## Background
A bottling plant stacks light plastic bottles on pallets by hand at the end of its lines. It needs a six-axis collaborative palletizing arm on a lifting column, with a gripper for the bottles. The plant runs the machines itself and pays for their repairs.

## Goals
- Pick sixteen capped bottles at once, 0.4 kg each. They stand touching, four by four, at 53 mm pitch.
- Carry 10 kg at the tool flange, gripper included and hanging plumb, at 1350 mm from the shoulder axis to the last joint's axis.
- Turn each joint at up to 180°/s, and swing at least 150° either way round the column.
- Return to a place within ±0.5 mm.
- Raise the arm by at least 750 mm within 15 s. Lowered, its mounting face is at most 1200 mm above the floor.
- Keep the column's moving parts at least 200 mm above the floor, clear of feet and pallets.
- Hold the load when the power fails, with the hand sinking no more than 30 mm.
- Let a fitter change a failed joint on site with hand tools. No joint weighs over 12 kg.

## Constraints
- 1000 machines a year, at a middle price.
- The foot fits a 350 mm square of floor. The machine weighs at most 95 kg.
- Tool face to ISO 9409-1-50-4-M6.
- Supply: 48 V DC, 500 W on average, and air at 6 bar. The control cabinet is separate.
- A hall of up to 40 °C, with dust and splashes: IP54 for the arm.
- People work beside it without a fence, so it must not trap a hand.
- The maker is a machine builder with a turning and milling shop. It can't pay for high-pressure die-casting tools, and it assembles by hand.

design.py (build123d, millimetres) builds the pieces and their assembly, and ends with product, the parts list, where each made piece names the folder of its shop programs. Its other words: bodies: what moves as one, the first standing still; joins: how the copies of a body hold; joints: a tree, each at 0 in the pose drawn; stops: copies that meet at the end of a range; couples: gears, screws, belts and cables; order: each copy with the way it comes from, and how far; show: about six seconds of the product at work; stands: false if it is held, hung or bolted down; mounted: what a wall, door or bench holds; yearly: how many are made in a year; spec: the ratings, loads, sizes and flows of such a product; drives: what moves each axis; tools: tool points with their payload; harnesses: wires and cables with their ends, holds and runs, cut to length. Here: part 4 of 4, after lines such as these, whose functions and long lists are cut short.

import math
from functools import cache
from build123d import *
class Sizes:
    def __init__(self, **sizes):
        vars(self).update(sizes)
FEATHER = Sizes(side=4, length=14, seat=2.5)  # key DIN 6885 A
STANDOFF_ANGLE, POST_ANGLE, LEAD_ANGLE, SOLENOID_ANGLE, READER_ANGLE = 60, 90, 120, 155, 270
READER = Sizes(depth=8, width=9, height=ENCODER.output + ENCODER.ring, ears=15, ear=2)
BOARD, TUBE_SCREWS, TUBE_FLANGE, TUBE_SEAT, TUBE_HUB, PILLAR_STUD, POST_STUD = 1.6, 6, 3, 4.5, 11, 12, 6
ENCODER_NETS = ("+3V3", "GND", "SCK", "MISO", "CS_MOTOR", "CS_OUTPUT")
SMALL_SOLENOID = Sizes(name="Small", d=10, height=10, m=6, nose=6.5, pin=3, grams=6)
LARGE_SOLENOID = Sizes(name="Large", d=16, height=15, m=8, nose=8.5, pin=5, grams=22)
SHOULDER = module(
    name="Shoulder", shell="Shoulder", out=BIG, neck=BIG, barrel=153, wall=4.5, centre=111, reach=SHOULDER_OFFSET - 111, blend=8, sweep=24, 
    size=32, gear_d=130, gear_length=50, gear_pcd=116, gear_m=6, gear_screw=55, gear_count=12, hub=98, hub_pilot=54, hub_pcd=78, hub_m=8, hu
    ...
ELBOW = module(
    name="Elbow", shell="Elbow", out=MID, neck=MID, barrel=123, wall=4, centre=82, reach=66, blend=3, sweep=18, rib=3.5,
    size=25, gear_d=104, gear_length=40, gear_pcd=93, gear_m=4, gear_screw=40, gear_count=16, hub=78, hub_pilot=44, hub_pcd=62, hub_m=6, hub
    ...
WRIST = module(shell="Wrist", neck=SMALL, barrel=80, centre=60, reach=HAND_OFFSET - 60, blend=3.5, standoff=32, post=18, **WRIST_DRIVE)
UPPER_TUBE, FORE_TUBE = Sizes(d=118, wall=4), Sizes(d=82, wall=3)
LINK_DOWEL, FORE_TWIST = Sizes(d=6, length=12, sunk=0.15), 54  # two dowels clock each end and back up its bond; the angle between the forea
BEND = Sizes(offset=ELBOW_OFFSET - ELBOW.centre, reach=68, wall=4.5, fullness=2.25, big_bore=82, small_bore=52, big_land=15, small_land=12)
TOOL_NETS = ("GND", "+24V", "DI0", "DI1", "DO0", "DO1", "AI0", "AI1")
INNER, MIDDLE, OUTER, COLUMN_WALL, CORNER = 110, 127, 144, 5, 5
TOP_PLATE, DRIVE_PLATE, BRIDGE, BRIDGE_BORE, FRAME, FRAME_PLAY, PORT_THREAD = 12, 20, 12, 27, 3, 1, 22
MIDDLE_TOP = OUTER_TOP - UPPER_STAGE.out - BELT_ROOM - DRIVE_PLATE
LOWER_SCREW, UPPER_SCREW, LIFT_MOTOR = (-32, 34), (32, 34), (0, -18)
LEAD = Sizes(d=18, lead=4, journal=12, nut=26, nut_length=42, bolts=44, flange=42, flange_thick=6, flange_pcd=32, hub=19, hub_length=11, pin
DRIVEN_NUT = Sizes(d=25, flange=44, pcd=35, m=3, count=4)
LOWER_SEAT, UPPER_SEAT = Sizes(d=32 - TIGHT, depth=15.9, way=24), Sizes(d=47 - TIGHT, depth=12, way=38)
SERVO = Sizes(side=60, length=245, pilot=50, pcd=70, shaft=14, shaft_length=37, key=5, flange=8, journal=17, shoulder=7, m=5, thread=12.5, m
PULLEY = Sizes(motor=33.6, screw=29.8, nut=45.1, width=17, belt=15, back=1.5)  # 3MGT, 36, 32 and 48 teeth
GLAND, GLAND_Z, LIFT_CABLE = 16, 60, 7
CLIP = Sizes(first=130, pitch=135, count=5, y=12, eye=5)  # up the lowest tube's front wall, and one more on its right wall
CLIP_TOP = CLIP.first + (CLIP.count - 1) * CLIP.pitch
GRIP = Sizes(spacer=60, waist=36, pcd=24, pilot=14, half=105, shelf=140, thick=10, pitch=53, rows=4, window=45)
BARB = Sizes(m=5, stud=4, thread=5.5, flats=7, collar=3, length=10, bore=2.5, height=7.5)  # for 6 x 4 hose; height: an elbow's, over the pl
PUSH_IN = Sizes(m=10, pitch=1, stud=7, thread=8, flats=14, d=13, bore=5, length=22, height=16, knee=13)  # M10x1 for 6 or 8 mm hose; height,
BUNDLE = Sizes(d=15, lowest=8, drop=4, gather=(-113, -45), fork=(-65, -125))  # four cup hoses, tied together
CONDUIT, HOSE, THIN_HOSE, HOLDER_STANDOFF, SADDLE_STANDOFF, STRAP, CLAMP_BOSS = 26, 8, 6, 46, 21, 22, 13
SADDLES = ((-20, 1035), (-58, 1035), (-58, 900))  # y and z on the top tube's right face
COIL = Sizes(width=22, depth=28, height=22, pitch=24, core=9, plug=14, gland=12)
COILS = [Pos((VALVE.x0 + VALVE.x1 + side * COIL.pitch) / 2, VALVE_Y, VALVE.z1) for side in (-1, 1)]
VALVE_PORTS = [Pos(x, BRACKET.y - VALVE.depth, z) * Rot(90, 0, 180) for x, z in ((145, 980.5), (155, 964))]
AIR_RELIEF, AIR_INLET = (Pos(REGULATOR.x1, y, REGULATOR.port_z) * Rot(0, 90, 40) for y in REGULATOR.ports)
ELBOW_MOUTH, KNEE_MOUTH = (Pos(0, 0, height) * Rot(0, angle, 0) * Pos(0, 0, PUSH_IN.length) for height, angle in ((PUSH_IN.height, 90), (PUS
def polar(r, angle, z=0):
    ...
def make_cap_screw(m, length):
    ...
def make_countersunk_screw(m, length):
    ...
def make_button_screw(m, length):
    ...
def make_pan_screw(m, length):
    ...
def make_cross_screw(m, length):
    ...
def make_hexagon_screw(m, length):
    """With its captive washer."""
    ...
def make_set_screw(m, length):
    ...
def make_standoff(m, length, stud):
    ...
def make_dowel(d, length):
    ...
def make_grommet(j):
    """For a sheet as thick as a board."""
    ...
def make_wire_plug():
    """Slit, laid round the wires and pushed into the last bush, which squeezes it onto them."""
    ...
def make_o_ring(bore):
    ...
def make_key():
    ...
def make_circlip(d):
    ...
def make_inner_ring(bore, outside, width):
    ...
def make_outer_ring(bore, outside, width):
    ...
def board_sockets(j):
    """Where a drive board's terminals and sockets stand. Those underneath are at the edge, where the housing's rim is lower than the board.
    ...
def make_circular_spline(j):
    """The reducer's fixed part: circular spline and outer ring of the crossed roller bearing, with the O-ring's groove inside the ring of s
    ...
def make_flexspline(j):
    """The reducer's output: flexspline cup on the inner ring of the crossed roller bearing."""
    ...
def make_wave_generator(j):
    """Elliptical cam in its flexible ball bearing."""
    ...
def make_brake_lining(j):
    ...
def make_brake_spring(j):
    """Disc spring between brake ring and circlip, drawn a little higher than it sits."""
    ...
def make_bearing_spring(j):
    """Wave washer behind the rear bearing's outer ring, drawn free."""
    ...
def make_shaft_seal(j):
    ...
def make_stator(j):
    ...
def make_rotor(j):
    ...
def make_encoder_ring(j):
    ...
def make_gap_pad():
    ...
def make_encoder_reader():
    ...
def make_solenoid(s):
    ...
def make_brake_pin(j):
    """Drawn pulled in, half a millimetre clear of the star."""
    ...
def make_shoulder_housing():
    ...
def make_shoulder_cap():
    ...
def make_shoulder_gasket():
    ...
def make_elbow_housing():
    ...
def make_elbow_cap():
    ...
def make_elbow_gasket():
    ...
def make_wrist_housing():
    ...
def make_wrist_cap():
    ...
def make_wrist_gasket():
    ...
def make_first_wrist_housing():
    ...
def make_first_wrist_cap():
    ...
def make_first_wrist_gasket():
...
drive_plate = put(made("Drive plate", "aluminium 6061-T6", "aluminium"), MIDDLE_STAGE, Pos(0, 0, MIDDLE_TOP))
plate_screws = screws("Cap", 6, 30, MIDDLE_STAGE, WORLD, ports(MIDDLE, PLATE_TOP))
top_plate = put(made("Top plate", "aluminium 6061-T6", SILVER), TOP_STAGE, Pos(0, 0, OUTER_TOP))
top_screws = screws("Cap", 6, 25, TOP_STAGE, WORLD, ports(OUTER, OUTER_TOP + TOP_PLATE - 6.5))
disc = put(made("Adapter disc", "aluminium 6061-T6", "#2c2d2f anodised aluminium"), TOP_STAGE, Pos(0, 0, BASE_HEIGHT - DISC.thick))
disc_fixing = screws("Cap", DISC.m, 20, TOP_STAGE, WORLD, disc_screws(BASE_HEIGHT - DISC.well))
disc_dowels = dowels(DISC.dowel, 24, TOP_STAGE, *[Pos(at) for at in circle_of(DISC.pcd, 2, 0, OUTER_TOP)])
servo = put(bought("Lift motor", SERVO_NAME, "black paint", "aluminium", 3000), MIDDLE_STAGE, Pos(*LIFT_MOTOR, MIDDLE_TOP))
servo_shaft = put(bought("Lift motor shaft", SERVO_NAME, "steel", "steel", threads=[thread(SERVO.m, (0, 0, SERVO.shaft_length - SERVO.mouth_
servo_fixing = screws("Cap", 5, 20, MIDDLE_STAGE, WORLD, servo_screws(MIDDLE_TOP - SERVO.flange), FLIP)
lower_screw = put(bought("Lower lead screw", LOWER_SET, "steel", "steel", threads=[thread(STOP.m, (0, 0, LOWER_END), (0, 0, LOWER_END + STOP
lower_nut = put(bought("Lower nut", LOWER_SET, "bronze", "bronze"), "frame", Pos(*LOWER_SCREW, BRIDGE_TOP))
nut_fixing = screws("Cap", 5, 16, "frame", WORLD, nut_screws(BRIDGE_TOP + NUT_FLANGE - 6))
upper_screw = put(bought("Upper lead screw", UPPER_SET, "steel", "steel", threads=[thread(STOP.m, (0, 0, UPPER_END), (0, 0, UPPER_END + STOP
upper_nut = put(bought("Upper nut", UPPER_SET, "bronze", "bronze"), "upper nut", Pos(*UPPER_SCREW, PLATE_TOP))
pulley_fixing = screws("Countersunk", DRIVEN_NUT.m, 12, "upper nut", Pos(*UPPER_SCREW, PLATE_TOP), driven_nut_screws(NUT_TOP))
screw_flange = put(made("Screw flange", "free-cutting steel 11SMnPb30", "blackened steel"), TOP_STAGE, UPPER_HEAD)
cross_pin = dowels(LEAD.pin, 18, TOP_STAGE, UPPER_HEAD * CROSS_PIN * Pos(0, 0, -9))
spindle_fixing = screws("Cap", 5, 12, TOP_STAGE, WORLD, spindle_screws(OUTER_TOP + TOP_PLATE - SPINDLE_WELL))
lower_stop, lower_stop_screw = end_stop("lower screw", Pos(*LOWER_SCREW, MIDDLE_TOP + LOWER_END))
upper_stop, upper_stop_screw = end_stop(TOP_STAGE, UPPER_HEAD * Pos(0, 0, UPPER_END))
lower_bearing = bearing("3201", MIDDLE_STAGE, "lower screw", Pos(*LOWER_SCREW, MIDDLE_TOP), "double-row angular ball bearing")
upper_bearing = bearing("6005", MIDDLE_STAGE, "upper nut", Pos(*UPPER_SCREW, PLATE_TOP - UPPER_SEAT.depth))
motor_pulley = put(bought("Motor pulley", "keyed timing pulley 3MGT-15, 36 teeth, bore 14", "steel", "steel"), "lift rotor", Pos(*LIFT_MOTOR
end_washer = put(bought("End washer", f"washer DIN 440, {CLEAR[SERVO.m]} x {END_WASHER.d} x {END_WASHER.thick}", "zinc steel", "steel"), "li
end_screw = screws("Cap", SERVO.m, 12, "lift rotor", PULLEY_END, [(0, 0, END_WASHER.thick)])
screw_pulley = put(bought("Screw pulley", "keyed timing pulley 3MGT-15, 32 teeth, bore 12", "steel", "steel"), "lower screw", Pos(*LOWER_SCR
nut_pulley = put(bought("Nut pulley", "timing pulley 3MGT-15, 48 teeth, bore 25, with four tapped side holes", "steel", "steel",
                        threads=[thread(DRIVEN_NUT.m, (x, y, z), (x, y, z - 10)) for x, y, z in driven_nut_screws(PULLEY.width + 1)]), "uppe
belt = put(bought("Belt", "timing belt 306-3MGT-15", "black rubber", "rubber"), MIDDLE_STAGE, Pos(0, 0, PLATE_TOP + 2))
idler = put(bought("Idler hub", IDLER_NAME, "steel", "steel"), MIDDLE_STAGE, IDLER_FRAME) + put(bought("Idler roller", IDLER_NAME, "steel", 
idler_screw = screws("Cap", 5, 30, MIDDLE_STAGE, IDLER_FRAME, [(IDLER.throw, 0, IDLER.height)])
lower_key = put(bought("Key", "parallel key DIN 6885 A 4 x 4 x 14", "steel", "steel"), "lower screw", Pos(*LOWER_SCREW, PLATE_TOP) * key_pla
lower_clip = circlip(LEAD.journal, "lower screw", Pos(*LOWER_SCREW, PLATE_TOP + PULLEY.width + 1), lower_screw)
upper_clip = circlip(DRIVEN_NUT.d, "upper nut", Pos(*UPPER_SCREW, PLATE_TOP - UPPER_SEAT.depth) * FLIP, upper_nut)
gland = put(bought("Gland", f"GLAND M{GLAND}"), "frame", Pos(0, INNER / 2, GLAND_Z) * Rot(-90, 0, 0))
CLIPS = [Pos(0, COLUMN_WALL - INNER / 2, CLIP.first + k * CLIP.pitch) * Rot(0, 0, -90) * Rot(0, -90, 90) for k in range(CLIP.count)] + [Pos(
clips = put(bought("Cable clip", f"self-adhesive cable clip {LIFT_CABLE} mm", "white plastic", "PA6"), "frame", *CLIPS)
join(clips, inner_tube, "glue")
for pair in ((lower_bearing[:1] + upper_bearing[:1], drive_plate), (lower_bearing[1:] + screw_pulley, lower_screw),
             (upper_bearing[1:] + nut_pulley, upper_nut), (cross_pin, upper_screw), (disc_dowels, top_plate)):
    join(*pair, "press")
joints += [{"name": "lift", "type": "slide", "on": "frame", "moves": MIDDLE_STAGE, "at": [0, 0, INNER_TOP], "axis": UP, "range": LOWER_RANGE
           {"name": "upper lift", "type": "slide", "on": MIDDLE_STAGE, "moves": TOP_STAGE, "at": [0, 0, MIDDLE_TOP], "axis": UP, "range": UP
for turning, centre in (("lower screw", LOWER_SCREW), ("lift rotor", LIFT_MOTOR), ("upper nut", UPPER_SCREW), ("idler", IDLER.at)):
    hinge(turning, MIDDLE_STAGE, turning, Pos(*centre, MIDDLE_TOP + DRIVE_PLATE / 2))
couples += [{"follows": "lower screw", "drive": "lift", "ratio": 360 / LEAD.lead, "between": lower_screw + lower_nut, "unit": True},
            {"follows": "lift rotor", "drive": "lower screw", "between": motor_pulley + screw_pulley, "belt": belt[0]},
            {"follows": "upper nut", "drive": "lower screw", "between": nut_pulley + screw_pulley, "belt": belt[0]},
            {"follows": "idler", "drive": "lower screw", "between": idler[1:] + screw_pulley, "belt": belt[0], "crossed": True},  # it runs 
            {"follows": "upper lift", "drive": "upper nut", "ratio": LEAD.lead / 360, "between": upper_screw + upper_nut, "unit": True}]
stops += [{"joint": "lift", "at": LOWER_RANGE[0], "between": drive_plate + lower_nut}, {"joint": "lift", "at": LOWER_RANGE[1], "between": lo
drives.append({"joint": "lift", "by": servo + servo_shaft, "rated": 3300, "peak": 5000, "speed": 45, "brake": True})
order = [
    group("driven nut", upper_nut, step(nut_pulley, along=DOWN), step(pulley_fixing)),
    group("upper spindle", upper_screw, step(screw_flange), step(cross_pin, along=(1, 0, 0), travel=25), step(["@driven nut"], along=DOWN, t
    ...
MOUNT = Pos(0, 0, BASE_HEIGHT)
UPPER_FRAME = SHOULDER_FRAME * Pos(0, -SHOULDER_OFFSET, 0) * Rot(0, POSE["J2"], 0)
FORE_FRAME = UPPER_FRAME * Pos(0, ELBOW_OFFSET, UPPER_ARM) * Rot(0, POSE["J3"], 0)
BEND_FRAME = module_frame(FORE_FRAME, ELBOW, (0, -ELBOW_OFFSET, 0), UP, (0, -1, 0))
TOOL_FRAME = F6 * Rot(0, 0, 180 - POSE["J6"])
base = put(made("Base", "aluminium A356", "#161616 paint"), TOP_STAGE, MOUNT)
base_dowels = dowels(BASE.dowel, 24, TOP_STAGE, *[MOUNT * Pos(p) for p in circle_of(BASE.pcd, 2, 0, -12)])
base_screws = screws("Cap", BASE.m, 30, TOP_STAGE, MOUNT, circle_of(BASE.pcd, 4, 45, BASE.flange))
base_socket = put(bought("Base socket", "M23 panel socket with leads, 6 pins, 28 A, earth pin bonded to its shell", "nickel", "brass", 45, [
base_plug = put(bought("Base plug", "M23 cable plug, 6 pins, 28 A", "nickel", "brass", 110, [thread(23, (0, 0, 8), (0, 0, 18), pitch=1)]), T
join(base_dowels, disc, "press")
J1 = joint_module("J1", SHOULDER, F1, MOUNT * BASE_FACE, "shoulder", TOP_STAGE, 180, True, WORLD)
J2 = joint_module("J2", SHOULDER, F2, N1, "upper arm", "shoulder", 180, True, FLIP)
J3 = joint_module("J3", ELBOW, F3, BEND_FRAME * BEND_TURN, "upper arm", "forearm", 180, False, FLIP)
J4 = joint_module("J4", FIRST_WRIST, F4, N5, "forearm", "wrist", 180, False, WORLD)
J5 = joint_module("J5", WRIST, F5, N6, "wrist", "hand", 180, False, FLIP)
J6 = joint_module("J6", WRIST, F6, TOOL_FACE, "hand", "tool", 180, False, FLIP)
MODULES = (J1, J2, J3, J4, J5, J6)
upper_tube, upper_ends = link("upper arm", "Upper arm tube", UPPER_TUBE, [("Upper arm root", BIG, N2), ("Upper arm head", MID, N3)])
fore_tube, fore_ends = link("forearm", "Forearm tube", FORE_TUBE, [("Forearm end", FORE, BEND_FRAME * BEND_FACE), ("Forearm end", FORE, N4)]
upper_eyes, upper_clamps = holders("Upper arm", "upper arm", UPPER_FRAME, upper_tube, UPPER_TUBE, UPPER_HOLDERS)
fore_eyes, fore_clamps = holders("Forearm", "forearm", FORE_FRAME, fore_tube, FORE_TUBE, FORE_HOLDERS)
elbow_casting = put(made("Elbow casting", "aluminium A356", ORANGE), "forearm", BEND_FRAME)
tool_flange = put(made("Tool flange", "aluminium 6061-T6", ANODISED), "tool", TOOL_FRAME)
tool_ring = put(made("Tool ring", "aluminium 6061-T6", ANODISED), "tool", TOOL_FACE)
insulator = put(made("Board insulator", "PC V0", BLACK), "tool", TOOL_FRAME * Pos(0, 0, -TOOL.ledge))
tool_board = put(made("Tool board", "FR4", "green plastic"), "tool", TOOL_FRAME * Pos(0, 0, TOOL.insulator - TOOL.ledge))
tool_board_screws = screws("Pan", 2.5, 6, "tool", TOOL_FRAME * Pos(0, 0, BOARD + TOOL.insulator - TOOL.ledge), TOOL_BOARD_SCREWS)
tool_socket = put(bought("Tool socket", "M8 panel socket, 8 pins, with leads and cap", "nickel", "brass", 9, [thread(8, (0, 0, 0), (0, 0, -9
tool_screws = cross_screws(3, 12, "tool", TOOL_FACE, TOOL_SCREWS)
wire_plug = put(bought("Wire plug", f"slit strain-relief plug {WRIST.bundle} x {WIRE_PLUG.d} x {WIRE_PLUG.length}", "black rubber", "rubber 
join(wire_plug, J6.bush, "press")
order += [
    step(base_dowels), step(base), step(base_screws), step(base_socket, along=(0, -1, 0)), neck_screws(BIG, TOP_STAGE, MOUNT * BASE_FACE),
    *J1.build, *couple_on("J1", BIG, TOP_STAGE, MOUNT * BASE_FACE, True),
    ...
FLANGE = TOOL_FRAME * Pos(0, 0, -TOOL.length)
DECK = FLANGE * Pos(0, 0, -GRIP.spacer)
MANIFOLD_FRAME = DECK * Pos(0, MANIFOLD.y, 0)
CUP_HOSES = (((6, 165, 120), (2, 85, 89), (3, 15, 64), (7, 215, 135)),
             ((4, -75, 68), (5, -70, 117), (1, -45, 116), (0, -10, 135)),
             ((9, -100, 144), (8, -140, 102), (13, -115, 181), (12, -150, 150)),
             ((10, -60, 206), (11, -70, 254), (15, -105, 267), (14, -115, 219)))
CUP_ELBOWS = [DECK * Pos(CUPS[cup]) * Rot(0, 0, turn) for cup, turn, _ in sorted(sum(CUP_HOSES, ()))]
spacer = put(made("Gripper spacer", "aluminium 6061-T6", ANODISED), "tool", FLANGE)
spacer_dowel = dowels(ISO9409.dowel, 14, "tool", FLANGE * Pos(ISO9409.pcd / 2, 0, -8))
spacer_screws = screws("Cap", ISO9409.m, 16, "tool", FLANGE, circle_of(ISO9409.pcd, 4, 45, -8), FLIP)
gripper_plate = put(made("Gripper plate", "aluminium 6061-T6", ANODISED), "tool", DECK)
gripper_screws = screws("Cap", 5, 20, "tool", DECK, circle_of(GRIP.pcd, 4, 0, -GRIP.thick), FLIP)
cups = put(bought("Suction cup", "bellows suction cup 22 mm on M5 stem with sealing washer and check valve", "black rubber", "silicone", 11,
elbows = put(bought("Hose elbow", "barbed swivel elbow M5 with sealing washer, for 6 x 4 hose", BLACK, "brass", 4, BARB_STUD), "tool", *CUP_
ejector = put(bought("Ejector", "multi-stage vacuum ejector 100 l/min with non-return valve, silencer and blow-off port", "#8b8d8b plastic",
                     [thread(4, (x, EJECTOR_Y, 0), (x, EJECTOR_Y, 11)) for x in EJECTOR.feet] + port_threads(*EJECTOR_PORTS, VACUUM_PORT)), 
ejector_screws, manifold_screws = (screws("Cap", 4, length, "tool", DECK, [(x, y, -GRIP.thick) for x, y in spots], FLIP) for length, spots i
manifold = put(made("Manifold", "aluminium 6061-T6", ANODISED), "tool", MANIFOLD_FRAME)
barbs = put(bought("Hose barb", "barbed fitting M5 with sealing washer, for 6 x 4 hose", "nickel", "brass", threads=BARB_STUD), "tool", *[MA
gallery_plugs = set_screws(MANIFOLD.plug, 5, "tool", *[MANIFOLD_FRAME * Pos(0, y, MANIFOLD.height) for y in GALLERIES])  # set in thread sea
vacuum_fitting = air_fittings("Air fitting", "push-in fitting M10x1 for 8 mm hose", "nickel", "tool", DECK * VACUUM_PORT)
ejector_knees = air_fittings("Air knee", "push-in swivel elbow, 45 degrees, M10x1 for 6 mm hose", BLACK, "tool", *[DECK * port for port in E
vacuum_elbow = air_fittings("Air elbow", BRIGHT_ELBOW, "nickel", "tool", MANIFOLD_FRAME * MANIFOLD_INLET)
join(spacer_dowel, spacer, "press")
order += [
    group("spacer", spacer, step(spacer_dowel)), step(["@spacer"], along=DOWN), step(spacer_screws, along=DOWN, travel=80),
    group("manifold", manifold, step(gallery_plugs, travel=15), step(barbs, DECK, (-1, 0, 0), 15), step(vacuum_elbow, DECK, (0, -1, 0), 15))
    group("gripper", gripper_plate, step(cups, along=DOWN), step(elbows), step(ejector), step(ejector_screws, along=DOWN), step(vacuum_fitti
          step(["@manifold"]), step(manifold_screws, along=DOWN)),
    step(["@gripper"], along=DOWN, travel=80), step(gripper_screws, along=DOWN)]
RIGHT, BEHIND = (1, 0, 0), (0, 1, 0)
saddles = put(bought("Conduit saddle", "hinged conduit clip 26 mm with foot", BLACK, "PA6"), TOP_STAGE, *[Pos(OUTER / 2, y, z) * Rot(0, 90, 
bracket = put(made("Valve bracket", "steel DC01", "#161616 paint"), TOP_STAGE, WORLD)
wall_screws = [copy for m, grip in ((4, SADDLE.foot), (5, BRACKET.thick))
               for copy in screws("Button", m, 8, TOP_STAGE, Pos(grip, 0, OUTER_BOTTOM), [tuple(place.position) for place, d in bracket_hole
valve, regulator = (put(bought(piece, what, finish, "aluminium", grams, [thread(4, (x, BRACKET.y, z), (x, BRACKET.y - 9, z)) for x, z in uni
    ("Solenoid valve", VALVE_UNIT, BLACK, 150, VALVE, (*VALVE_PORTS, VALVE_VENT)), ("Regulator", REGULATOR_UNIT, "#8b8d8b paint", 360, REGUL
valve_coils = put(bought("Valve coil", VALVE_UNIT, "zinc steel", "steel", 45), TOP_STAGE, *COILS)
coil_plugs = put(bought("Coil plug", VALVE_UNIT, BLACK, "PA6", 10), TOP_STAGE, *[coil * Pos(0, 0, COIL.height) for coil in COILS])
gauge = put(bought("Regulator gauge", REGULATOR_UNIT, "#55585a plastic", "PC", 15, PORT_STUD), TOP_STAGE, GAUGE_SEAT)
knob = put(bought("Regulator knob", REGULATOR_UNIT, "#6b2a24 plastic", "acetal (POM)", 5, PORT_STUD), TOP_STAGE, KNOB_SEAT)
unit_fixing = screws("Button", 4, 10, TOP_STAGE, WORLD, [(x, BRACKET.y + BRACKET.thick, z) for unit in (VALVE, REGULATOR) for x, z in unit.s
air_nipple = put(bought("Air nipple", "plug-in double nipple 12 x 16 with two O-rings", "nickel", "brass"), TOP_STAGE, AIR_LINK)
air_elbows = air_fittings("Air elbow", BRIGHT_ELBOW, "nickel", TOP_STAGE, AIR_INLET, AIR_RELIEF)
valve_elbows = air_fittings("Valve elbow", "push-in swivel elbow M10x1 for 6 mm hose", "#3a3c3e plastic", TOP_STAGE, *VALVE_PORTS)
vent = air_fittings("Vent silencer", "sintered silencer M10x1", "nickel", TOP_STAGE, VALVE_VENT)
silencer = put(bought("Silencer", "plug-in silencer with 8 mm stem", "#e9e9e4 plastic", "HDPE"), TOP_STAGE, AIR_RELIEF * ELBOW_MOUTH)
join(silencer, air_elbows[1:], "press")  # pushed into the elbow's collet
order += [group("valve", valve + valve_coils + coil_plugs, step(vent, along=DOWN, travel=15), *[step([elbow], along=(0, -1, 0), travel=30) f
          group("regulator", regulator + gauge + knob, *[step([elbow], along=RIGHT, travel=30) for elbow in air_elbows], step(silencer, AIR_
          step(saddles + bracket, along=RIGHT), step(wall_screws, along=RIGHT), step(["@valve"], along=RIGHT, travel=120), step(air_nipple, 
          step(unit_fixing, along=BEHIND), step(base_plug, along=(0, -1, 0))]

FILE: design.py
# ======== Wiring
# 48 V and the CAN pair come from the cabinet to the base socket, and go from board to board: J1 to J6, then the tool board.
# The arm draws 500 W on average. Its supply gives 20 A without end and 40 A for seconds, and the controller plans its moves within that.
# A 20 A breaker guards the arm's cable (4 mm2) and the links up to the elbow (AWG12), a slow 6.3 A fuse there those to wrists and tool (AWG20), a 1 A fuse the tool board.
# At a stop the cabinet first brakes the motors. Then the stop contactors cut arm and lift and lay their buses on the braking resistor. Under 36 V each board's 12 V stops, so its gates are off and its brake pin falls in.
# Each drive board feeds its motor (three-phase bridge), its brake (12 V, 0.2 A) and its encoder reader (3.3 V, 0.05 A). Earth reaches the base through the socket's shell.
# The tool board gives 24 V, 0.6 A to the tool socket. The lift motor (48 V, 10 A, CAN; 12 A breaker) and the valve (24 V from a converter, 0.13 A a coil) have their own cables from the cabinet.
CUT = {  # free lengths, in the order of each harness's runs
    "Shoulder motor": [85], "Shoulder brake": [40], "Shoulder encoders": [80], "Elbow motor": [72], "Elbow brake": [28], "Elbow encoders": [42],
    "First wrist motor": [94], "First wrist brake": [58], "First wrist encoders": [58], "Wrist motor": [78], "Wrist brake": [25], "Wrist encoders": [25], "Tool socket": [21],
    "Base to J1": [260, 29, 32], "J1 to J2": [255, 32, 52, 29, 32], "J2 to J3": [640, 32, 52, 25, 46], "J3 to J4": [790, 27, 30, 25, 45],
    "J4 to J5": [178, 20, 28, 24, 42], "J5 to J6": [148, 20, 28, 24, 42], "J6 to tool": [108, 20, 28, 33, 24],
    "Supply": [1910, 280, 70, 35, 100, 35, 375, 340, 124, 137], "Dress pack": [15, 1240, 373, 580, 344, 87, 700, 61, 80, 83, 97], "Lift": [346, 145, *[CLIP.pitch] * (CLIP.count - 1), 130, 760],
    "Vacuum hose": [67], "Cup hoses": [114, 164, 174, 183, 192],
}


def harness(name, after, ends, holds, runs, cut=None, **more):
    """A 0 in a run stands for the next of its free lengths."""
    lengths = iter(CUT.get(cut or name, ()))
    runs = [run if isinstance(run, dict) else {"via": run} for run in runs]
    runs = [{**run, "via": [next(lengths, 0) if stop == 0 else stop for stop in run["via"]]} for run in runs]
    harnesses.append({"name": name, "after": after, "ends": ends, "holds": holds, "runs": runs, **more})


def points(frame, *spots):
    return [point(frame, *spot) for spot in spots]


def end(on, by, frame, at, out, **more):
    return {"on": on, "by": by, "at": point(frame, *at), "out": way(frame, *out), **more}


def hold(frame, at, along=UP, by=None):
    return {"at": point(frame, *at), "along": way(frame, *along), **({"by": by} if by else {})}


def module_leads(m):
    j, f, s = m.j, m.frame, m.j.solenoid
    phase = {"Shoulder": "AWG12 PTFE", "Elbow": "AWG16 PTFE", "Wrist": "AWG20 silicone"}[j.name]
    for name, on, ref, angle, r, z, pitch, wires in (
            ("motor", m.stator, "J3", LEAD_ANGLE, j.stator / 2 - 3, j.stack_top + j.turns / 2, j.notch / 5, [(net, f"{phase} {colour}", j.amps) for net, colour in zip("UVW", ("yellow", "green", "blue"))]),
            ("brake", m.coil, "J4", SOLENOID_ANGLE, j.pin_r + s.d / 2, j.deck + s.height / 3, 1.2, [(net, "AWG28 silicone black", 0.2) for net in ("+12V", "BRAKE")]),
            ("encoders", m.reader, "J5", READER_ANGLE, j.track + 0.5 + READER.depth, j.deck + 2.5, 1,
             [(net, f"AWG30 PTFE {colour}", 0.05) for net, colour in zip(ENCODER_NETS, ("red", "black", "yellow", "green", "blue", "white"))])):
        side = f * Rot(0, 0, angle)
        deep = name == "motor" and not j.heavy  # its flying leads get their plug once the stator is bonded in; the slack lies round the sleeve
        via = [(j.lead_r + 17, 0, j.deck), (j.lead_r + 21, 0, j.board - 4)] * (name == "motor" and j.heavy) + [polar(j.sleeve + 4.5, a, z + dz) for a, dz in ((12, -3), (32, 0), (30, 9), (10, 12))] * deep
        harness(f"{m.axis} {name}", m.stator if deep else m.wired, {"unit": end(on, "lead", side, (r, 0, z), RIGHT, row=way(side, *BEHIND), pitch=pitch), "board": {"board": m.board, "ref": ref, "fitted_in_place": deep}}, {},
                [["unit", 0, *points(side, *via), "board"]],
                cut=f"{j.shell} {name}", wires=[[net, f"unit.{k}", f"board.{k}", wire, load] for k, (net, wire, load) in enumerate(wires, 1)])


def through_centre(m):
    """Ends on a drive board, their ways to the grommet that grips them, and the trunk's way from there out of the module."""
    j, f, s = m.j, m.frame, board_sockets(m.j)
    return Sizes(power={"board": m.board, "ref": "X2", "out": way(f, *RIGHT)}, bus={"board": m.board, "ref": "J2", "keyed": "by length"}, fork=hold(f, (0, 0, j.board + BOARD / 2), UP, m.grommet),
                 power_way=points(f, (-j.bundle, 0, j.board + 2 * j.bundle)), bus_way=points(f, (0, s.centre_bus[1] / 2, j.board + 15), (0, -1, j.board + 8)), trunk=points(f, (0, 0, j.deck), (0, 0, 5)))


def through_neck(m):
    """The same on the neck's side, where a tie holds the wires to a post. In the deep shoulders it goes on before the board."""
    j, f, s = m.j, m.frame, board_sockets(m.j)
    x, y, low = (j.sleeve + j.barrel / 2 - j.wall) / 2, j.tie_post[1] + 6, j.centre < j.seat
    return Sizes(power={"board": m.board, "ref": "X1"}, bus={"board": m.board, "ref": "J1", "keyed": "by length"}, fork={**hold(f, (j.tie_post[0] + 1.5, y, j.board - 9)), "tie": m.tie_post, **({"after": m.tie_post} if j is SHOULDER else {})},
                 power_way=points(f, (x, y / 2, j.board)), bus_way=points(f, ((s.neck_bus[0] + x) / 2, s.neck_bus[1] - 2, j.board + 15), (x, 4, j.board + 4)),
                 trunk=points(f, *[(x, 0, j.centre + j.reach - x)] * low, (j.reach + 3, 0, j.centre)))


def bus_link(name, after, a, b, gauge, amps, between=(), feed="+48V", pair="24 silicone"):
    """Red and black for 48 V, and the blue and white CAN pair, which is twisted from plug to plug."""
    ends, holds, pins, runs = {}, {}, [], [{"via": ["a", 0, *a.trunk, *between, *b.trunk[::-1], "b"], "cover": "twisted"}]
    for key, side in (("a", a), ("b", b)):
        if side.fork:
            ends.update({f"{key}_power": side.power, f"{key}_bus": side.bus})
            holds[key] = side.fork
            runs += [[f"{key}_power", 0, *side.power_way, key], {"via": [f"{key}_bus", 0, *side.bus_way, key], "cover": "twisted"}]
            pins.append([f"{key}_{plug}.{pin}" for plug in ("power", "bus") for pin in (1, 2)])
        else:
            ends[key] = side.socket
            pins.append([f"{key}.{pin}" for pin in M23_PINS])
    kinds = ((feed, gauge, "red", amps), ("GND", gauge, "black", amps), ("CANH", pair, "white", 0.05), ("CANL", pair, "blue", 0.05))
    harness(name, after, ends, holds, runs, wires=[[net, start, stop, f"AWG{size} {colour}", load] for (net, size, colour, load), start, stop in zip(kinds, *pins)])


for m in MODULES:
    module_leads(m)
INLET, M23_PINS = MOUNT * BASE_SOCKET, (1, 2, 4, 5)  # on the M23 power insert the third contact is the leading earth
at_base = Sizes(socket=end(base_socket[0], "lead", INLET, (0, 0, -12), DOWN, row=RIGHT, pitch=3), fork=None, trunk=points(INLET, (0, 0, -45)))
at_tool = Sizes(power={"board": tool_board[0], "ref": "J1", "after": tool_socket[0]}, bus={"board": tool_board[0], "ref": "J2", "after": tool_socket[0]},
                fork=hold(J6.face, (0, 0, 2), UP, wire_plug[0]), power_way=[], bus_way=[], trunk=[])
bus_link("Base to J1", "@J1", at_base, through_centre(J1), "12 PTFE", 20)
bus_link("J1 to J2", "@J2", through_neck(J1), through_centre(J2), "12 PTFE", 20)
bus_link("J2 to J3", "@J3", through_neck(J2), through_neck(J3), "12 PTFE", 16)
bus_link("J3 to J4", "@J4", through_centre(J3), through_neck(J4), "20 silicone", 6, points(BEND_FRAME, (15, 0, 15 - BEND.offset), (BEND.reach, 0, -BEND.offset)), feed="+48V_OUT>+48V")
bus_link("J4 to J5", "@J5", through_centre(J4), through_neck(J5), "20 silicone", 5.5)
bus_link("J5 to J6", "@J6", through_centre(J5), through_neck(J6), "20 silicone", 3)
bus_link("J6 to tool", "@tool end", through_centre(J6), at_tool, "20 silicone", 0.5, feed="+48V>+48V_IN", pair="26 PTFE")
harness("Tool socket", tool_socket[0], {"socket": end(tool_socket[0], "lead", TOOL_FRAME * TOOL_SOCKET, (0, 0, -9), DOWN, row=way(TOOL_FRAME, *BEHIND), pitch=0.8), "board": {"board": tool_board[0], "ref": "J3"}},
        {}, [["socket", 0, "board"]], wires=[[net, f"socket.{k}", f"board.{k}", f"AWG30 PTFE {colour}", 0.6 if k < 3 else 0.1]
                                             for k, (net, colour) in enumerate(zip(TOOL_NETS, ("white", "brown", "green", "yellow", "grey", "pink", "blue", "red")), 1)])


def supply_cores(amps, size, pins=(1, 2, 3, 4)):
    rows = (("+48V", f"red {size} mm2", amps), ("GND", f"black {size} mm2", amps), ("CANH", "white 0.25 mm2", 0.05), ("CANL", "blue 0.25 mm2", 0.05))
    return [[net, str(pin), str(pin), colour, load] for pin, (net, colour, load) in zip(pins, rows)]


# ---- The lift motor's cable climbs the inner tube and hangs in a loop under the motor. Its plug has the high-current contacts
CLIP_EYE, MOTOR_EXIT = INNER / 2 - COLUMN_WALL - CLIP.eye, (-25, LIFT_MOTOR[1] - 15, MIDDLE_TOP - SERVO.length)
harness("Lift", gland[0], {"cabinet": {"by": "open", "at": [0, 400, 3], "out": [0, -1, 0]}, "motor": end(servo[0], "Mini-Fit 2x2", WORLD, MOTOR_EXIT, DOWN, row=RIGHT, amps=13, after=servo[0], fitted_in_place=True)},
        {"gland": hold(WORLD, (0, INNER / 2 + 7, GLAND_Z), BEHIND, gland[0]), **{f"clip{k}": hold(WORLD, point(place, 0, 0, CLIP.eye), UP, clips[k]) for k, place in enumerate(CLIPS)}},
        [["cabinet", 0, "gland", 0, "clip0", 0, "clip1", 0, "clip2", 0, "clip3", 0, "clip4", 0, [CLIP_EYE / 2, (CLIP.y - CLIP_EYE) / 2, CLIP_TOP + 45], "clip5", 0,
          [CLIP_EYE - 3, CLIP.y, CLIP_TOP - 215], [10, -10, CLIP_TOP - 260], [*MOTOR_EXIT[:2], CLIP_TOP - 215], "motor"]],
        cables=[{"kind": "hybrid chain cable, AWG16 power cores and a screened twisted pair", "d": LIFT_CABLE, "from": "cabinet", "to": "motor", "cores": supply_cores(10, 1.3)}])

# ---- Supply from the cabinet: robot cable, valve cables and air
SADDLE_X = OUTER / 2 + SADDLE_STANDOFF
dress_saddle, top_saddle, low_saddle = (hold(WORLD, (SADDLE_X, y, z), UP, saddle) for saddle, (y, z) in zip(saddles, SADDLES))
harness("Supply", base_plug[0],
        {"cabinet": {"by": "open", "at": [-370, -420, 95], "out": [1, 0.18, 0]}, "robot": end(base_socket[0], "M23 6", INLET, (0, 0, 74), UP, drawn=base_plug[0]),
         "air": end(air_elbows[0], "fitting", AIR_INLET * ELBOW_MOUTH, (0, 0, 0), UP),
         **{f"coil{k}": end(coil_plugs[k], "lead", coil, (0, -COIL.depth / 2 - COIL.gland, COIL.height + COIL.plug / 2), (0, -1, 0)) for k, coil in enumerate(COILS)}},
        {"mouth": hold(WORLD, (120, -195, 835), (0.15, -0.05, -1)), "low": low_saddle, "fork": hold(WORLD, (SADDLE_X, SADDLES[2][0], 830)),
         "branch": hold(WORLD, (SADDLE_X, SADDLES[2][0], SADDLES[2][1] + 35)), "top": top_saddle, "out": hold(WORLD, (SADDLE_X, SADDLES[1][0], SADDLES[1][1] + 35))},
        [{"via": ["cabinet", 0, [120, -435, 95], [315, -690, 530], [235, -640, 770], [160, -505, 915], [90, -255, 905], "mouth"], "cover": "conduit 26"},
         {"via": ["mouth", 0, [122, -185, 770], [112, -128, 738], [98, -72, 768], "fork"], "cover": "spiral"},
         {"via": ["fork", 0, "low", 0, "branch", 0, "top", 0, "out"], "cover": "conduit 19"},
         ["out", 0, [78, -80, 1150], [40, -150, 1190], [10, -203, 1235], [0, -192, 1285], "robot"],
         ["fork", 0, [115, -20, 895], [165, 55, 880], [215, 90, 865], "air"],
         *[["branch", 0, f"coil{k}"] for k in range(len(COILS))]],
        cables=[{"kind": "hybrid robot cable, three 4 mm2 cores and a screened twisted pair", "d": 11, "from": "cabinet", "to": "robot", "cores": supply_cores(20, 4, M23_PINS) + [["PE", "3", "3", "green-yellow 4 mm2", 0]]},
                *[{"kind": "2x0.25 flex cable", "d": 3.5, "from": "cabinet", "to": f"coil{k}", "cores": [[net, str(7 + 2 * k), "1", "brown", 0.13], ["0V", str(8 + 2 * k), "2", "blue", 0.13]]} for k, net in enumerate(("RELEASE", "BLOW"))],  # without current the ejector draws
                {"kind": "black PU hose", "d": HOSE, "from": "cabinet", "to": "air"}])

# ---- Dress pack: the hoses for suction and blow-off, from the valve over both links to the ejector
# The holders beside the elbow are turned apart, so that the arch between them passes outside it when it folds. The conduit ends in the last holder;
# the hoses go on through a shrunk-on bend relief and in a sleeve
harness("Dress pack", base_plug[0],
        {**{f"valve{k}": end(valve_elbows[k], "fitting", port * ELBOW_MOUTH, (0, 0, 0), UP) for k, port in enumerate(VALVE_PORTS)},
         **{f"ejector{k}": end(ejector_knees[k], "fitting", DECK * port * KNEE_MOUTH, (0, 0, 0), UP) for k, port in enumerate(EJECTOR_PORTS)}},
        {"start": hold(WORLD, (SADDLE_X, SADDLES[0][0], SADDLES[0][1] - 15)), "saddle": dress_saddle,
         "mouth": hold(DECK, (-109, 222, 226), (0.93, 0.05, -0.37)), "fork": hold(DECK, (162, 12, 74), (0.61, -0.78, -0.14)),
         **{name: hold(eye, (0, 0, 0), UP, grip) for name, (grip, eye) in zip(("upper0", "upper1", "fore0", "fore1"), upper_eyes + fore_eyes)}},
        [{"via": ["start", 0, "saddle", 0, [60, 170, 1180], [-50, 485, 1240], [105, 505, 1460], [70, 310, 1540],
                  "upper0", 0, "upper1", 0, *points(UPPER_FRAME, (-109, 0, 657), (-81, 15, 732), (-20, 65, 775)), *points(FORE_FRAME, (-105, -10, -40), (-100, 0, 40)),
                  "fore0", 0, "fore1"], "cover": "conduit 19"},
         {"via": ["fore1", 0, "mouth"], "cover": "shrink"},
         {"via": ["mouth", 0, *points(DECK, (60, 200, 200), (210, 115, 180), (270, -15, 110)), "fork"], "cover": "sleeve"},
         *[[f"valve{k}", 0, "start"] for k in range(2)], *[[f"ejector{k}", 0, "fork"] for k in range(2)]],
        cables=[{"kind": "black nylon hose", "d": THIN_HOSE, "from": f"valve{k}", "to": f"ejector{k}"} for k in range(2)])

# ---- Vacuum: from the ejector to the manifold, and on by one hose to each cup
harness("Vacuum hose", manifold_screws[0],
        {"ejector": end(vacuum_fitting[0], "fitting", DECK * VACUUM_PORT, (0, 0, PUSH_IN.length), UP), "manifold": end(vacuum_elbow[0], "fitting", MANIFOLD_FRAME * MANIFOLD_INLET * ELBOW_MOUTH, (0, 0, 0), UP)},
        {}, [["ejector", 0, "manifold"]], cables=[{"kind": "black PU hose", "d": HOSE, "from": "ejector", "to": "manifold"}])

# The nearest quarter's hoses go straight to their cups. The others are tied into three bundles, which lie one on another round the plate's corner: where each begins and ends, and its direction there
BUNDLES = {"Near": {}}
for layer, name in enumerate(("Side", "Far", "Front")):
    level = BUNDLE.lowest + layer * BUNDLE.d
    BUNDLES[name] = {"gather": ((*BUNDLE.gather, level + BUNDLE.drop), (-0.15, -1, 0)), "fork": ((*BUNDLE.fork, level), (1, 0.1, 0))}
for row, (name, bundle) in enumerate(BUNDLES.items()):
    hose_ends, runs = {}, [{"via": ["gather", 0, "fork"], "cover": "ties"}] if bundle else []
    for k, (cup, _, length) in enumerate(CUP_HOSES[row]):
        barb = GRIP.rows * row + k
        hose_ends[f"barb{k}"] = end(barbs[barb], "fitting", MANIFOLD_FRAME * BARB_SEATS[barb], (0, 0, BARB.collar), UP)
        hose_ends[f"cup{k}"] = end(elbows[cup], "fitting", CUP_ELBOWS[cup], (BARB.m, 0, BARB.height), RIGHT)
        bow = point(MANIFOLD_FRAME * BARB_SEATS[barb], -4, -35, 70)
        runs += [[f"barb{k}", 0, bow, "gather"], ["fork", length, f"cup{k}"]] if bundle else [[f"barb{k}", length, f"cup{k}"]]
    harness(f"{name} cup hoses", manifold_screws[0], hose_ends, {key: hold(DECK, *place) for key, place in bundle.items()}, runs, "Cup hoses",
            cables=[{"kind": "dark red PU hose", "d": THIN_HOSE, "from": f"barb{k}", "to": f"cup{k}"} for k in range(GRIP.rows)])


if __name__ == "__main__":
    assembly = Compound(children=[
        *copies("Foot", make_foot()),  # Foot
        *copies("Inner tube", make_inner_tube()),  # Inner tube
        *copies("Middle tube", make_middle_tube()),  # Middle tube
        *copies("Outer tube", make_outer_tube()),  # Outer tube
        *copies("Pad shim", make_pad_shim()),  # Pad shim
        *copies("Guide pad", make_guide_pad()),  # Guide pad
        *copies("Wide pad shim", make_wide_pad_shim()),  # Wide pad shim
        *copies("Wide guide pad", make_wide_guide_pad()),  # Wide guide pad
        *copies("Middle guide frame", make_middle_guide_frame()),  # Middle guide frame
        *copies("Outer guide frame", make_outer_guide_frame()),  # Outer guide frame
        *copies("Nut bridge", make_nut_bridge()),  # Nut bridge
        *copies("Drive plate", make_drive_plate()),  # Drive plate
        *copies("Top plate", make_top_plate()),  # Top plate
        *copies("Adapter disc", make_adapter_disc()),  # Adapter disc
        *copies("Lift motor", make_lift_motor()),  # Lift motor
        *copies("Lift motor shaft", make_lift_motor_shaft()),  # Lift motor shaft
        *copies("Lower lead screw", make_lower_lead_screw()),  # Lower lead screw
        *copies("Lower nut", make_lower_nut()),  # Lower nut
        *copies("Upper lead screw", make_upper_lead_screw()),  # Upper lead screw
        *copies("Upper nut", make_upper_nut()),  # Upper nut
        *copies("Screw flange", make_screw_flange()),  # Screw flange
        *copies("Stop washer", make_stop_washer()),  # Stop washer
        *copies("Motor pulley", make_pulley(PULLEY.motor, SERVO.shaft, 24, SERVO.key, DRIVE_PLATE - SERVO.shoulder, tight=0)),  # Motor pulley
        *copies("End washer", make_end_washer()),  # End washer

        *copies("Screw pulley", make_pulley(PULLEY.screw, LEAD.journal, 18, FEATHER.side, DRIVE_PLATE - LOWER_SEAT.depth)),  # Screw pulley
        *copies("Nut pulley", make_pulley(PULLEY.nut, DRIVEN_NUT.d, 31)),  # Nut pulley
        *copies("Belt", make_belt()),  # Belt
        *copies("Idler hub", make_idler_hub()),  # Idler hub
        *copies("Idler roller", make_idler_roller()),  # Idler roller
        *copies("Key", make_key()),  # Key
        *copies("Circlip 12", make_circlip(12)),  # Circlip 12
        *copies("Circlip 18", make_circlip(18)),  # Circlip 18
        *copies("Circlip 24", make_circlip(24)),  # Circlip 24
        *copies("Circlip 25", make_circlip(25)),  # Circlip 25
        *copies("Circlip 28", make_circlip(28)),  # Circlip 28
        *copies("Gland", make_gland()),  # Gland
        *copies("Cable clip", make_cable_clip()),  # Cable clip
        *copies("Base", make_base()),  # Base
        *copies("Base socket", make_base_socket()),  # Base socket
        *copies("Base plug", make_base_plug()),  # Base plug
        *copies("Shoulder housing", make_shoulder_housing()),  # Shoulder housing
        *copies("Shoulder stator", make_stator(SHOULDER)),  # Shoulder stator
        *copies("Shoulder rotor", make_rotor(SHOULDER)),  # Shoulder rotor
        *copies("Shoulder motor shaft", make_shoulder_motor_shaft()),  # Shoulder motor shaft
        *copies("Shoulder brake ring", make_shoulder_brake_ring()),  # Shoulder brake ring
        *copies("Shoulder brake star", make_shoulder_brake_star()),  # Shoulder brake star
        *copies("Shoulder bearing spring", make_bearing_spring(SHOULDER)),  # Shoulder bearing spring
        *copies("Shoulder carrier plate", make_shoulder_carrier_plate()),  # Shoulder carrier plate
        *copies("Shoulder shaft seal", make_shaft_seal(SHOULDER)),  # Shoulder shaft seal
        *copies("Shoulder circular spline", make_circular_spline(SHOULDER)),  # Shoulder circular spline
        *copies("Shoulder flexspline", make_flexspline(SHOULDER)),  # Shoulder flexspline
        *copies("Shoulder wave generator", make_wave_generator(SHOULDER)),  # Shoulder wave generator
        *copies("O-ring 94", make_o_ring(94)),  # O-ring 94
        *copies("Shoulder output flange", make_shoulder_output_flange()),  # Shoulder output flange
        *copies("Shoulder tube flange", make_shoulder_tube_flange()),  # Shoulder tube flange
        *copies("Shoulder wire tube", make_shoulder_wire_tube()),  # Shoulder wire tube
        *copies("Shoulder wire bush", make_shoulder_wire_bush()),  # Shoulder wire bush
        *copies("Shoulder brake lining", make_brake_lining(SHOULDER)),  # Shoulder brake lining
        *copies("Shoulder brake spring", make_brake_spring(SHOULDER)),  # Shoulder brake spring
        *copies("Shoulder motor hub", make_shoulder_motor_hub()),  # Shoulder motor hub
        *copies("Shoulder output hub", make_shoulder_output_hub()),  # Shoulder output hub
        *copies("Shoulder grommet", make_grommet(SHOULDER)),  # Shoulder grommet
        *copies("Shoulder motor encoder ring", make_encoder_ring(SHOULDER)),  # Shoulder motor encoder ring
        *copies("Shoulder output encoder ring", make_encoder_ring(SHOULDER)),  # Shoulder output encoder ring
        *copies("Encoder reader", make_encoder_reader()),  # Encoder reader
        *copies("Large solenoid", make_solenoid(LARGE_SOLENOID)),  # Large solenoid
        *copies("Large brake pin", make_brake_pin(SHOULDER)),  # Large brake pin
        *copies("Shoulder drive board", make_shoulder_drive_board()),  # Shoulder drive board
        *copies("Heat block", make_heat_block()),  # Heat block
        *copies("Gap pad", make_gap_pad()),  # Gap pad
        *copies("Shoulder gasket", make_shoulder_gasket()),  # Shoulder gasket
        *copies("Shoulder cap", make_shoulder_cap()),  # Shoulder cap
        *copies("Shoulder band", make_shoulder_band()),  # Shoulder band
        *copies("Shoulder sliding ring", make_shoulder_sliding_ring()),  # Shoulder sliding ring
        *copies("Elbow housing", make_elbow_housing()),  # Elbow housing
        *copies("Elbow stator", make_stator(ELBOW)),  # Elbow stator
        *copies("Elbow rotor", make_rotor(ELBOW)),  # Elbow rotor
        *copies("Elbow motor shaft", make_elbow_motor_shaft()),  # Elbow motor shaft
        *copies("Elbow brake ring", make_elbow_brake_ring()),  # Elbow brake ring
        *copies("Elbow brake star", make_elbow_brake_star()),  # Elbow brake star
        *copies("Elbow bearing spring", make_bearing_spring(ELBOW)),  # Elbow bearing spring
        *copies("Elbow carrier plate", make_elbow_carrier_plate()),  # Elbow carrier plate
        *copies("Elbow shaft seal", make_shaft_seal(ELBOW)),  # Elbow shaft seal
        *copies("Elbow circular spline", make_circular_spline(ELBOW)),  # Elbow circular spline
        *copies("Elbow flexspline", make_flexspline(ELBOW)),  # Elbow flexspline
        *copies("Elbow wave generator", make_wave_generator(ELBOW)),  # Elbow wave generator
        *copies("O-ring 74", make_o_ring(74)),  # O-ring 74
        *copies("Elbow output flange", make_elbow_output_flange()),  # Elbow output flange
        *copies("Elbow tube flange", make_elbow_tube_flange()),  # Elbow tube flange
        *copies("Elbow wire tube", make_elbow_wire_tube()),  # Elbow wire tube
        *copies("Elbow wire bush", make_elbow_wire_bush()),  # Elbow wire bush
        *copies("Elbow brake lining", make_brake_lining(ELBOW)),  # Elbow brake lining
        *copies("Elbow brake spring", make_brake_spring(ELBOW)),  # Elbow brake spring
        *copies("Elbow motor hub", make_elbow_motor_hub()),  # Elbow motor hub
        *copies("Elbow output hub", make_elbow_output_hub()),  # Elbow output hub
        *copies("Elbow grommet", make_grommet(ELBOW)),  # Elbow grommet
        *copies("Elbow motor encoder ring", make_encoder_ring(ELBOW)),  # Elbow motor encoder ring
        *copies("Elbow output encoder ring", make_encoder_ring(ELBOW)),  # Elbow output encoder ring
        *copies("Elbow drive board", make_elbow_drive_board()),  # Elbow drive board
        *copies("Elbow gasket", make_elbow_gasket()),  # Elbow gasket
        *copies("Elbow cap", make_elbow_cap()),  # Elbow cap
        *copies("Elbow band", make_elbow_band()),  # Elbow band
        *copies("Elbow sliding ring", make_elbow_sliding_ring()),  # Elbow sliding ring
        *copies("First wrist housing", make_first_wrist_housing()),  # First wrist housing
        *copies("Wrist stator", make_stator(WRIST)),  # Wrist stator
        *copies("Wrist rotor", make_rotor(WRIST)),  # Wrist rotor
        *copies("Wrist motor shaft", make_wrist_motor_shaft()),  # Wrist motor shaft
        *copies("Wrist brake ring", make_wrist_brake_ring()),  # Wrist brake ring
        *copies("Wrist brake star", make_wrist_brake_star()),  # Wrist brake star
        *copies("Wrist bearing spring", make_bearing_spring(WRIST)),  # Wrist bearing spring
        *copies("Wrist carrier plate", make_wrist_carrier_plate()),  # Wrist carrier plate
        *copies("Wrist shaft seal", make_shaft_seal(WRIST)),  # Wrist shaft seal
        *copies("Wrist circular spline", make_circular_spline(WRIST)),  # Wrist circular spline
        *copies("Wrist flexspline", make_flexspline(WRIST)),  # Wrist flexspline
        *copies("Wrist wave generator", make_wave_generator(WRIST)),  # Wrist wave generator
        *copies("O-ring 47", make_o_ring(47)),  # O-ring 47
        *copies("Wrist output flange", make_wrist_output_flange()),  # Wrist output flange
        *copies("Wrist tube flange", make_wrist_tube_flange()),  # Wrist tube flange
        *copies("Wrist wire tube", make_wrist_wire_tube()),  # Wrist wire tube
        *copies("Wrist wire bush", make_wrist_wire_bush()),  # Wrist wire bush
        *copies("Wrist brake lining", make_brake_lining(WRIST)),  # Wrist brake lining
        *copies("Wrist brake spring", make_brake_spring(WRIST)),  # Wrist brake spring
        *copies("Wrist motor hub", make_wrist_motor_hub()),  # Wrist motor hub
        *copies("Wrist output hub", make_wrist_output_hub()),  # Wrist output hub
        *copies("Wrist grommet", make_grommet(WRIST)),  # Wrist grommet
        *copies("Wrist motor encoder ring", make_encoder_ring(WRIST)),  # Wrist motor encoder ring
        *copies("Wrist output encoder ring", make_encoder_ring(WRIST)),  # Wrist output encoder ring
        *copies("Small solenoid", make_solenoid(SMALL_SOLENOID)),  # Small solenoid
        *copies("Small brake pin", make_brake_pin(WRIST)),  # Small brake pin
        *copies("Wrist drive board", make_wrist_drive_board()),  # Wrist drive board
        *copies("First wrist gasket", make_first_wrist_gasket()),  # First wrist gasket
        *copies("First wrist cap", make_first_wrist_cap()),  # First wrist cap
        *copies("Wrist band", make_wrist_band()),  # Wrist band
        *copies("Wrist sliding ring", make_wrist_sliding_ring()),  # Wrist sliding ring
        *copies("Wrist housing", make_wrist_housing()),  # Wrist housing
        *copies("Wrist gasket", make_wrist_gasket()),  # Wrist gasket
        *copies("Wrist cap", make_wrist_cap()),  # Wrist cap
        *copies("Upper arm tube", make_upper_arm_tube()),  # Upper arm tube
        *copies("Upper arm root", make_upper_arm_root()),  # Upper arm root
        *copies("Upper arm head", make_upper_arm_head()),  # Upper arm head
        *copies("Forearm tube", make_forearm_tube()),  # Forearm tube
        *copies("Forearm end", make_forearm_end()),  # Forearm end
        *copies("Forearm band", make_forearm_band()),  # Forearm band
        *copies("Forearm sliding ring", make_forearm_sliding_ring()),  # Forearm sliding ring
        *copies("Upper arm band clamp", make_band_clamp(UPPER_TUBE)),  # Upper arm band clamp
        *copies("Conduit holder", make_conduit_holder()),  # Conduit holder
        *copies("Forearm band clamp", make_band_clamp(FORE_TUBE)),  # Forearm band clamp
        *copies("Elbow casting", make_elbow_casting()),  # Elbow casting
        *copies("Tool flange", make_tool_flange()),  # Tool flange
        *copies("Tool ring", make_tool_ring()),  # Tool ring
        *copies("Tool board", make_tool_board()),  # Tool board
        *copies("Board insulator", make_board_insulator()),  # Board insulator
        *copies("Tool socket", make_tool_socket()),  # Tool socket
        *copies("Wire plug", make_wire_plug()),  # Wire plug
        *copies("Gripper spacer", make_gripper_spacer()),  # Gripper spacer
        *copies("Gripper plate", make_gripper_plate()),  # Gripper plate
        *copies("Suction cup", make_suction_cup()),  # Suction cup
        *copies("Hose elbow", make_hose_elbow()),  # Hose elbow
        *copies("Ejector", make_ejector()),  # Ejector
        *copies("Manifold", make_manifold()),  # Manifold
        *copies("Air knee", make_air_knee()),  # Air knee
        *copies("Hose barb", make_hose_barb()),  # Hose barb
        *copies("Conduit saddle", make_conduit_saddle()),  # Conduit saddle
        *copies("Valve bracket", make_valve_bracket()),  # Valve bracket
        *copies("Solenoid valve", make_solenoid_valve()),  # Solenoid valve
        *copies("Valve coil", make_valve_coil()),  # Valve coil
        *copies("Coil plug", make_coil_plug()),  # Coil plug
        *copies("Valve elbow", make_air_elbow(THIN_HOSE)),  # Valve elbow
        *copies("Vent silencer", make_vent_silencer()),  # Vent silencer
        *copies("Regulator", make_regulator()),  # Regulator
        *copies("Regulator gauge", make_regulator_gauge()),  # Regulator gauge
        *copies("Regulator knob", make_regulator_knob()),  # Regulator knob
        *copies("Air elbow", make_air_elbow(HOSE)),  # Air elbow
        *copies("Silencer", make_silencer()),  # Silencer
        *copies("Air nipple", make_air_nipple()),  # Air nipple
        *copies("Air fitting", make_air_fitting()),  # Air fitting
        *copies("Bearing 6005 inner ring", make_inner_ring(25, 47, 12)),  # Bearing 6005 inner ring
        *copies("Bearing 6005 outer ring", make_outer_ring(25, 47, 12)),  # Bearing 6005 outer ring
        *copies("Bearing 3201 inner ring", make_inner_ring(12, 32, 15.9)),  # Bearing 3201 inner ring
        *copies("Bearing 3201 outer ring", make_outer_ring(12, 32, 15.9)),  # Bearing 3201 outer ring
        *copies("Bearing 6701 inner ring", make_inner_ring(*WRIST.tube_bearing)),  # Bearing 6701 inner ring
        *copies("Bearing 6701 outer ring", make_outer_ring(*WRIST.tube_bearing)),  # Bearing 6701 outer ring
        *copies("Bearing 6703 inner ring", make_inner_ring(*ELBOW.tube_bearing)),  # Bearing 6703 inner ring
        *copies("Bearing 6703 outer ring", make_outer_ring(*ELBOW.tube_bearing)),  # Bearing 6703 outer ring
        *copies("Bearing 6704 inner ring", make_inner_ring(*SHOULDER.tube_bearing)),  # Bearing 6704 inner ring
        *copies("Bearing 6704 outer ring", make_outer_ring(*SHOULDER.tube_bearing)),  # Bearing 6704 outer ring
        *copies("Bearing 6802 inner ring", make_inner_ring(15, 24, 5)),  # Bearing 6802 inner ring
        *copies("Bearing 6802 outer ring", make_outer_ring(15, 24, 5)),  # Bearing 6802 outer ring
        *copies("Bearing 6804 inner ring", make_inner_ring(20, 32, 7)),  # Bearing 6804 inner ring
        *copies("Bearing 6804 outer ring", make_outer_ring(20, 32, 7)),  # Bearing 6804 outer ring
        *copies("Bearing 6805 inner ring", make_inner_ring(25, 37, 7)),  # Bearing 6805 inner ring
        *copies("Bearing 6805 outer ring", make_outer_ring(25, 37, 7)),  # Bearing 6805 outer ring
        *copies("Button screw M4x10", make_button_screw(4, 10)),  # Button screw M4x10
        *copies("Button screw M4x8", make_button_screw(4, 8)),  # Button screw M4x8
        *copies("Button screw M5x8", make_button_screw(5, 8)),  # Button screw M5x8
        *copies("Button screw M6x16", make_button_screw(6, 16)),  # Button screw M6x16
        *copies("Cap screw M10x30", make_cap_screw(10, 30)),  # Cap screw M10x30
        *copies("Cap screw M2.5x8", make_cap_screw(2.5, 8)),  # Cap screw M2.5x8
        *copies("Cap screw M2x6", make_cap_screw(2, 6)),  # Cap screw M2x6
        *copies("Cap screw M3x25", make_cap_screw(3, 25)),  # Cap screw M3x25
        *copies("Cap screw M3x30", make_cap_screw(3, 30)),  # Cap screw M3x30
        *copies("Cap screw M3x8", make_cap_screw(3, 8)),  # Cap screw M3x8
        *copies("Cap screw M4x12", make_cap_screw(4, 12)),  # Cap screw M4x12
        *copies("Cap screw M4x16", make_cap_screw(4, 16)),  # Cap screw M4x16
        *copies("Cap screw M4x20", make_cap_screw(4, 20)),  # Cap screw M4x20
        *copies("Cap screw M4x40", make_cap_screw(4, 40)),  # Cap screw M4x40
        *copies("Cap screw M4x8", make_cap_screw(4, 8)),  # Cap screw M4x8
        *copies("Cap screw M5x12", make_cap_screw(5, 12)),  # Cap screw M5x12
        *copies("Cap screw M5x16", make_cap_screw(5, 16)),  # Cap screw M5x16
        *copies("Cap screw M5x20", make_cap_screw(5, 20)),  # Cap screw M5x20
        *copies("Cap screw M5x30", make_cap_screw(5, 30)),  # Cap screw M5x30
        *copies("Cap screw M6x16", make_cap_screw(6, 16)),  # Cap screw M6x16
        *copies("Cap screw M6x25", make_cap_screw(6, 25)),  # Cap screw M6x25
        *copies("Cap screw M6x30", make_cap_screw(6, 30)),  # Cap screw M6x30
        *copies("Cap screw M6x55", make_cap_screw(6, 55)),  # Cap screw M6x55
        *copies("Cap screw M8x20", make_cap_screw(8, 20)),  # Cap screw M8x20
        *copies("Countersunk screw M3x12", make_countersunk_screw(3, 12)),  # Countersunk screw M3x12
        *copies("Countersunk screw M8x40", make_countersunk_screw(8, 40)),  # Countersunk screw M8x40
        *copies("Cross screw M2x8", make_cross_screw(2, 8)),  # Cross screw M2x8
        *copies("Cross screw M3x12", make_cross_screw(3, 12)),  # Cross screw M3x12
        *copies("Dowel 4x16", make_dowel(4, 16)),  # Dowel 4x16
        *copies("Dowel 4x18", make_dowel(4, 18)),  # Dowel 4x18
        *copies("Link dowel", make_dowel(LINK_DOWEL.d, LINK_DOWEL.length)),  # Link dowel
        *copies("Dowel 6x14", make_dowel(6, 14)),  # Dowel 6x14
        *copies("Dowel 8x24", make_dowel(8, 24)),  # Dowel 8x24
        *copies("Hexagon screw M3x10", make_hexagon_screw(3, 10)),  # Hexagon screw M3x10
        *copies("Hexagon screw M4x12", make_hexagon_screw(4, 12)),  # Hexagon screw M4x12
        *copies("Hexagon screw M5x16", make_hexagon_screw(5, 16)),  # Hexagon screw M5x16
        *copies("Hexagon screw M6x20", make_hexagon_screw(6, 20)),  # Hexagon screw M6x20
        *copies("Pan screw M2.5x6", make_pan_screw(2.5, 6)),  # Pan screw M2.5x6
        *copies("Pan screw M3x6", make_pan_screw(3, 6)),  # Pan screw M3x6
        *copies("Set screw M2x4", make_set_screw(2, 4)),  # Set screw M2x4
        *copies("Set screw M6x5", make_set_screw(6, 5)),  # Set screw M6x5
        *copies("Set screw M8x5", make_set_screw(8, 5)),  # Set screw M8x5
        *copies("Standoff M2.5x18", make_standoff(2.5, 18, POST_STUD)),  # Standoff M2.5x18
        *copies("Standoff M2.5x45", make_standoff(2.5, 45, POST_STUD)),  # Standoff M2.5x45
        *copies("Standoff M3x22", make_standoff(3, 22, POST_STUD)),  # Standoff M3x22
        *copies("Standoff M3x30", make_standoff(3, 30, POST_STUD)),  # Standoff M3x30
        *copies("Standoff M3x32", make_standoff(3, 32, PILLAR_STUD)),  # Standoff M3x32
        *copies("Standoff M3x45", make_standoff(3, 45, PILLAR_STUD)),  # Standoff M3x45
        *copies("Standoff M3x60", make_standoff(3, 60, PILLAR_STUD)),  # Standoff M3x60
    ])

product = {
    "name": "Six-axis collaborative palletizing arm on a lifting column",
    "yearly": 1000,
    "pieces": pieces, "bodies": bodies, "joins": joins, "joints": joints, "stops": stops, "couples": couples, "drives": drives, "harnesses": harnesses, "order": order,
    "tools": [{"on": tool_flange[0], "at": point(FLANGE, 0, 0, 0), "payload_kg": 10}],  # the 10 kg include the gripper; here they come on top of it
    "stands": False, "mounted": foot,
    "show": [{"move": {"J2": 8, "J3": 8, "J4": -16, "lift": -90}, "seconds": 1.5},
             {"move": {"J2": -5, "J3": -5, "J4": 10, "lift": 0}, "seconds": 1},
             {"move": {"J1": -110, "J2": 10, "J3": -25, "J4": 15, "J5": 0, "J6": 90, "lift": 190}, "seconds": 2},
             {"move": {"J2": 22, "J3": -18, "J4": -4}, "seconds": 1},
             {"move": {"J1": -50, "J2": -5, "J3": -10, "J4": 15, "J5": -35, "J6": 40, "lift": 60}, "seconds": 1.2},
             {"move": {"J1": 0, "J2": 0, "J3": 0, "J4": 0, "J5": 0, "J6": 0, "lift": 0}, "seconds": 1.2}],
    "spec": {"grams": 82000, "volts": 48, "watts": 500, "mates": [[tool_flange[0], "PCD 50"]],
             "flows": [{"of": "air", "bar": 6, "in": point(AIR_INLET * ELBOW_MOUTH, 0, 0, -2), "out": point(DECK * EJECTOR_PORTS[0], 0, 0, 0), "bore": 4},
                       {"of": "air", "bar": -0.6, "in": point(DECK, *CUPS[0], -GRIP.thick - 40), "out": point(DECK * VACUUM_PORT, 0, 0, 0), "bore": 2}]},
}
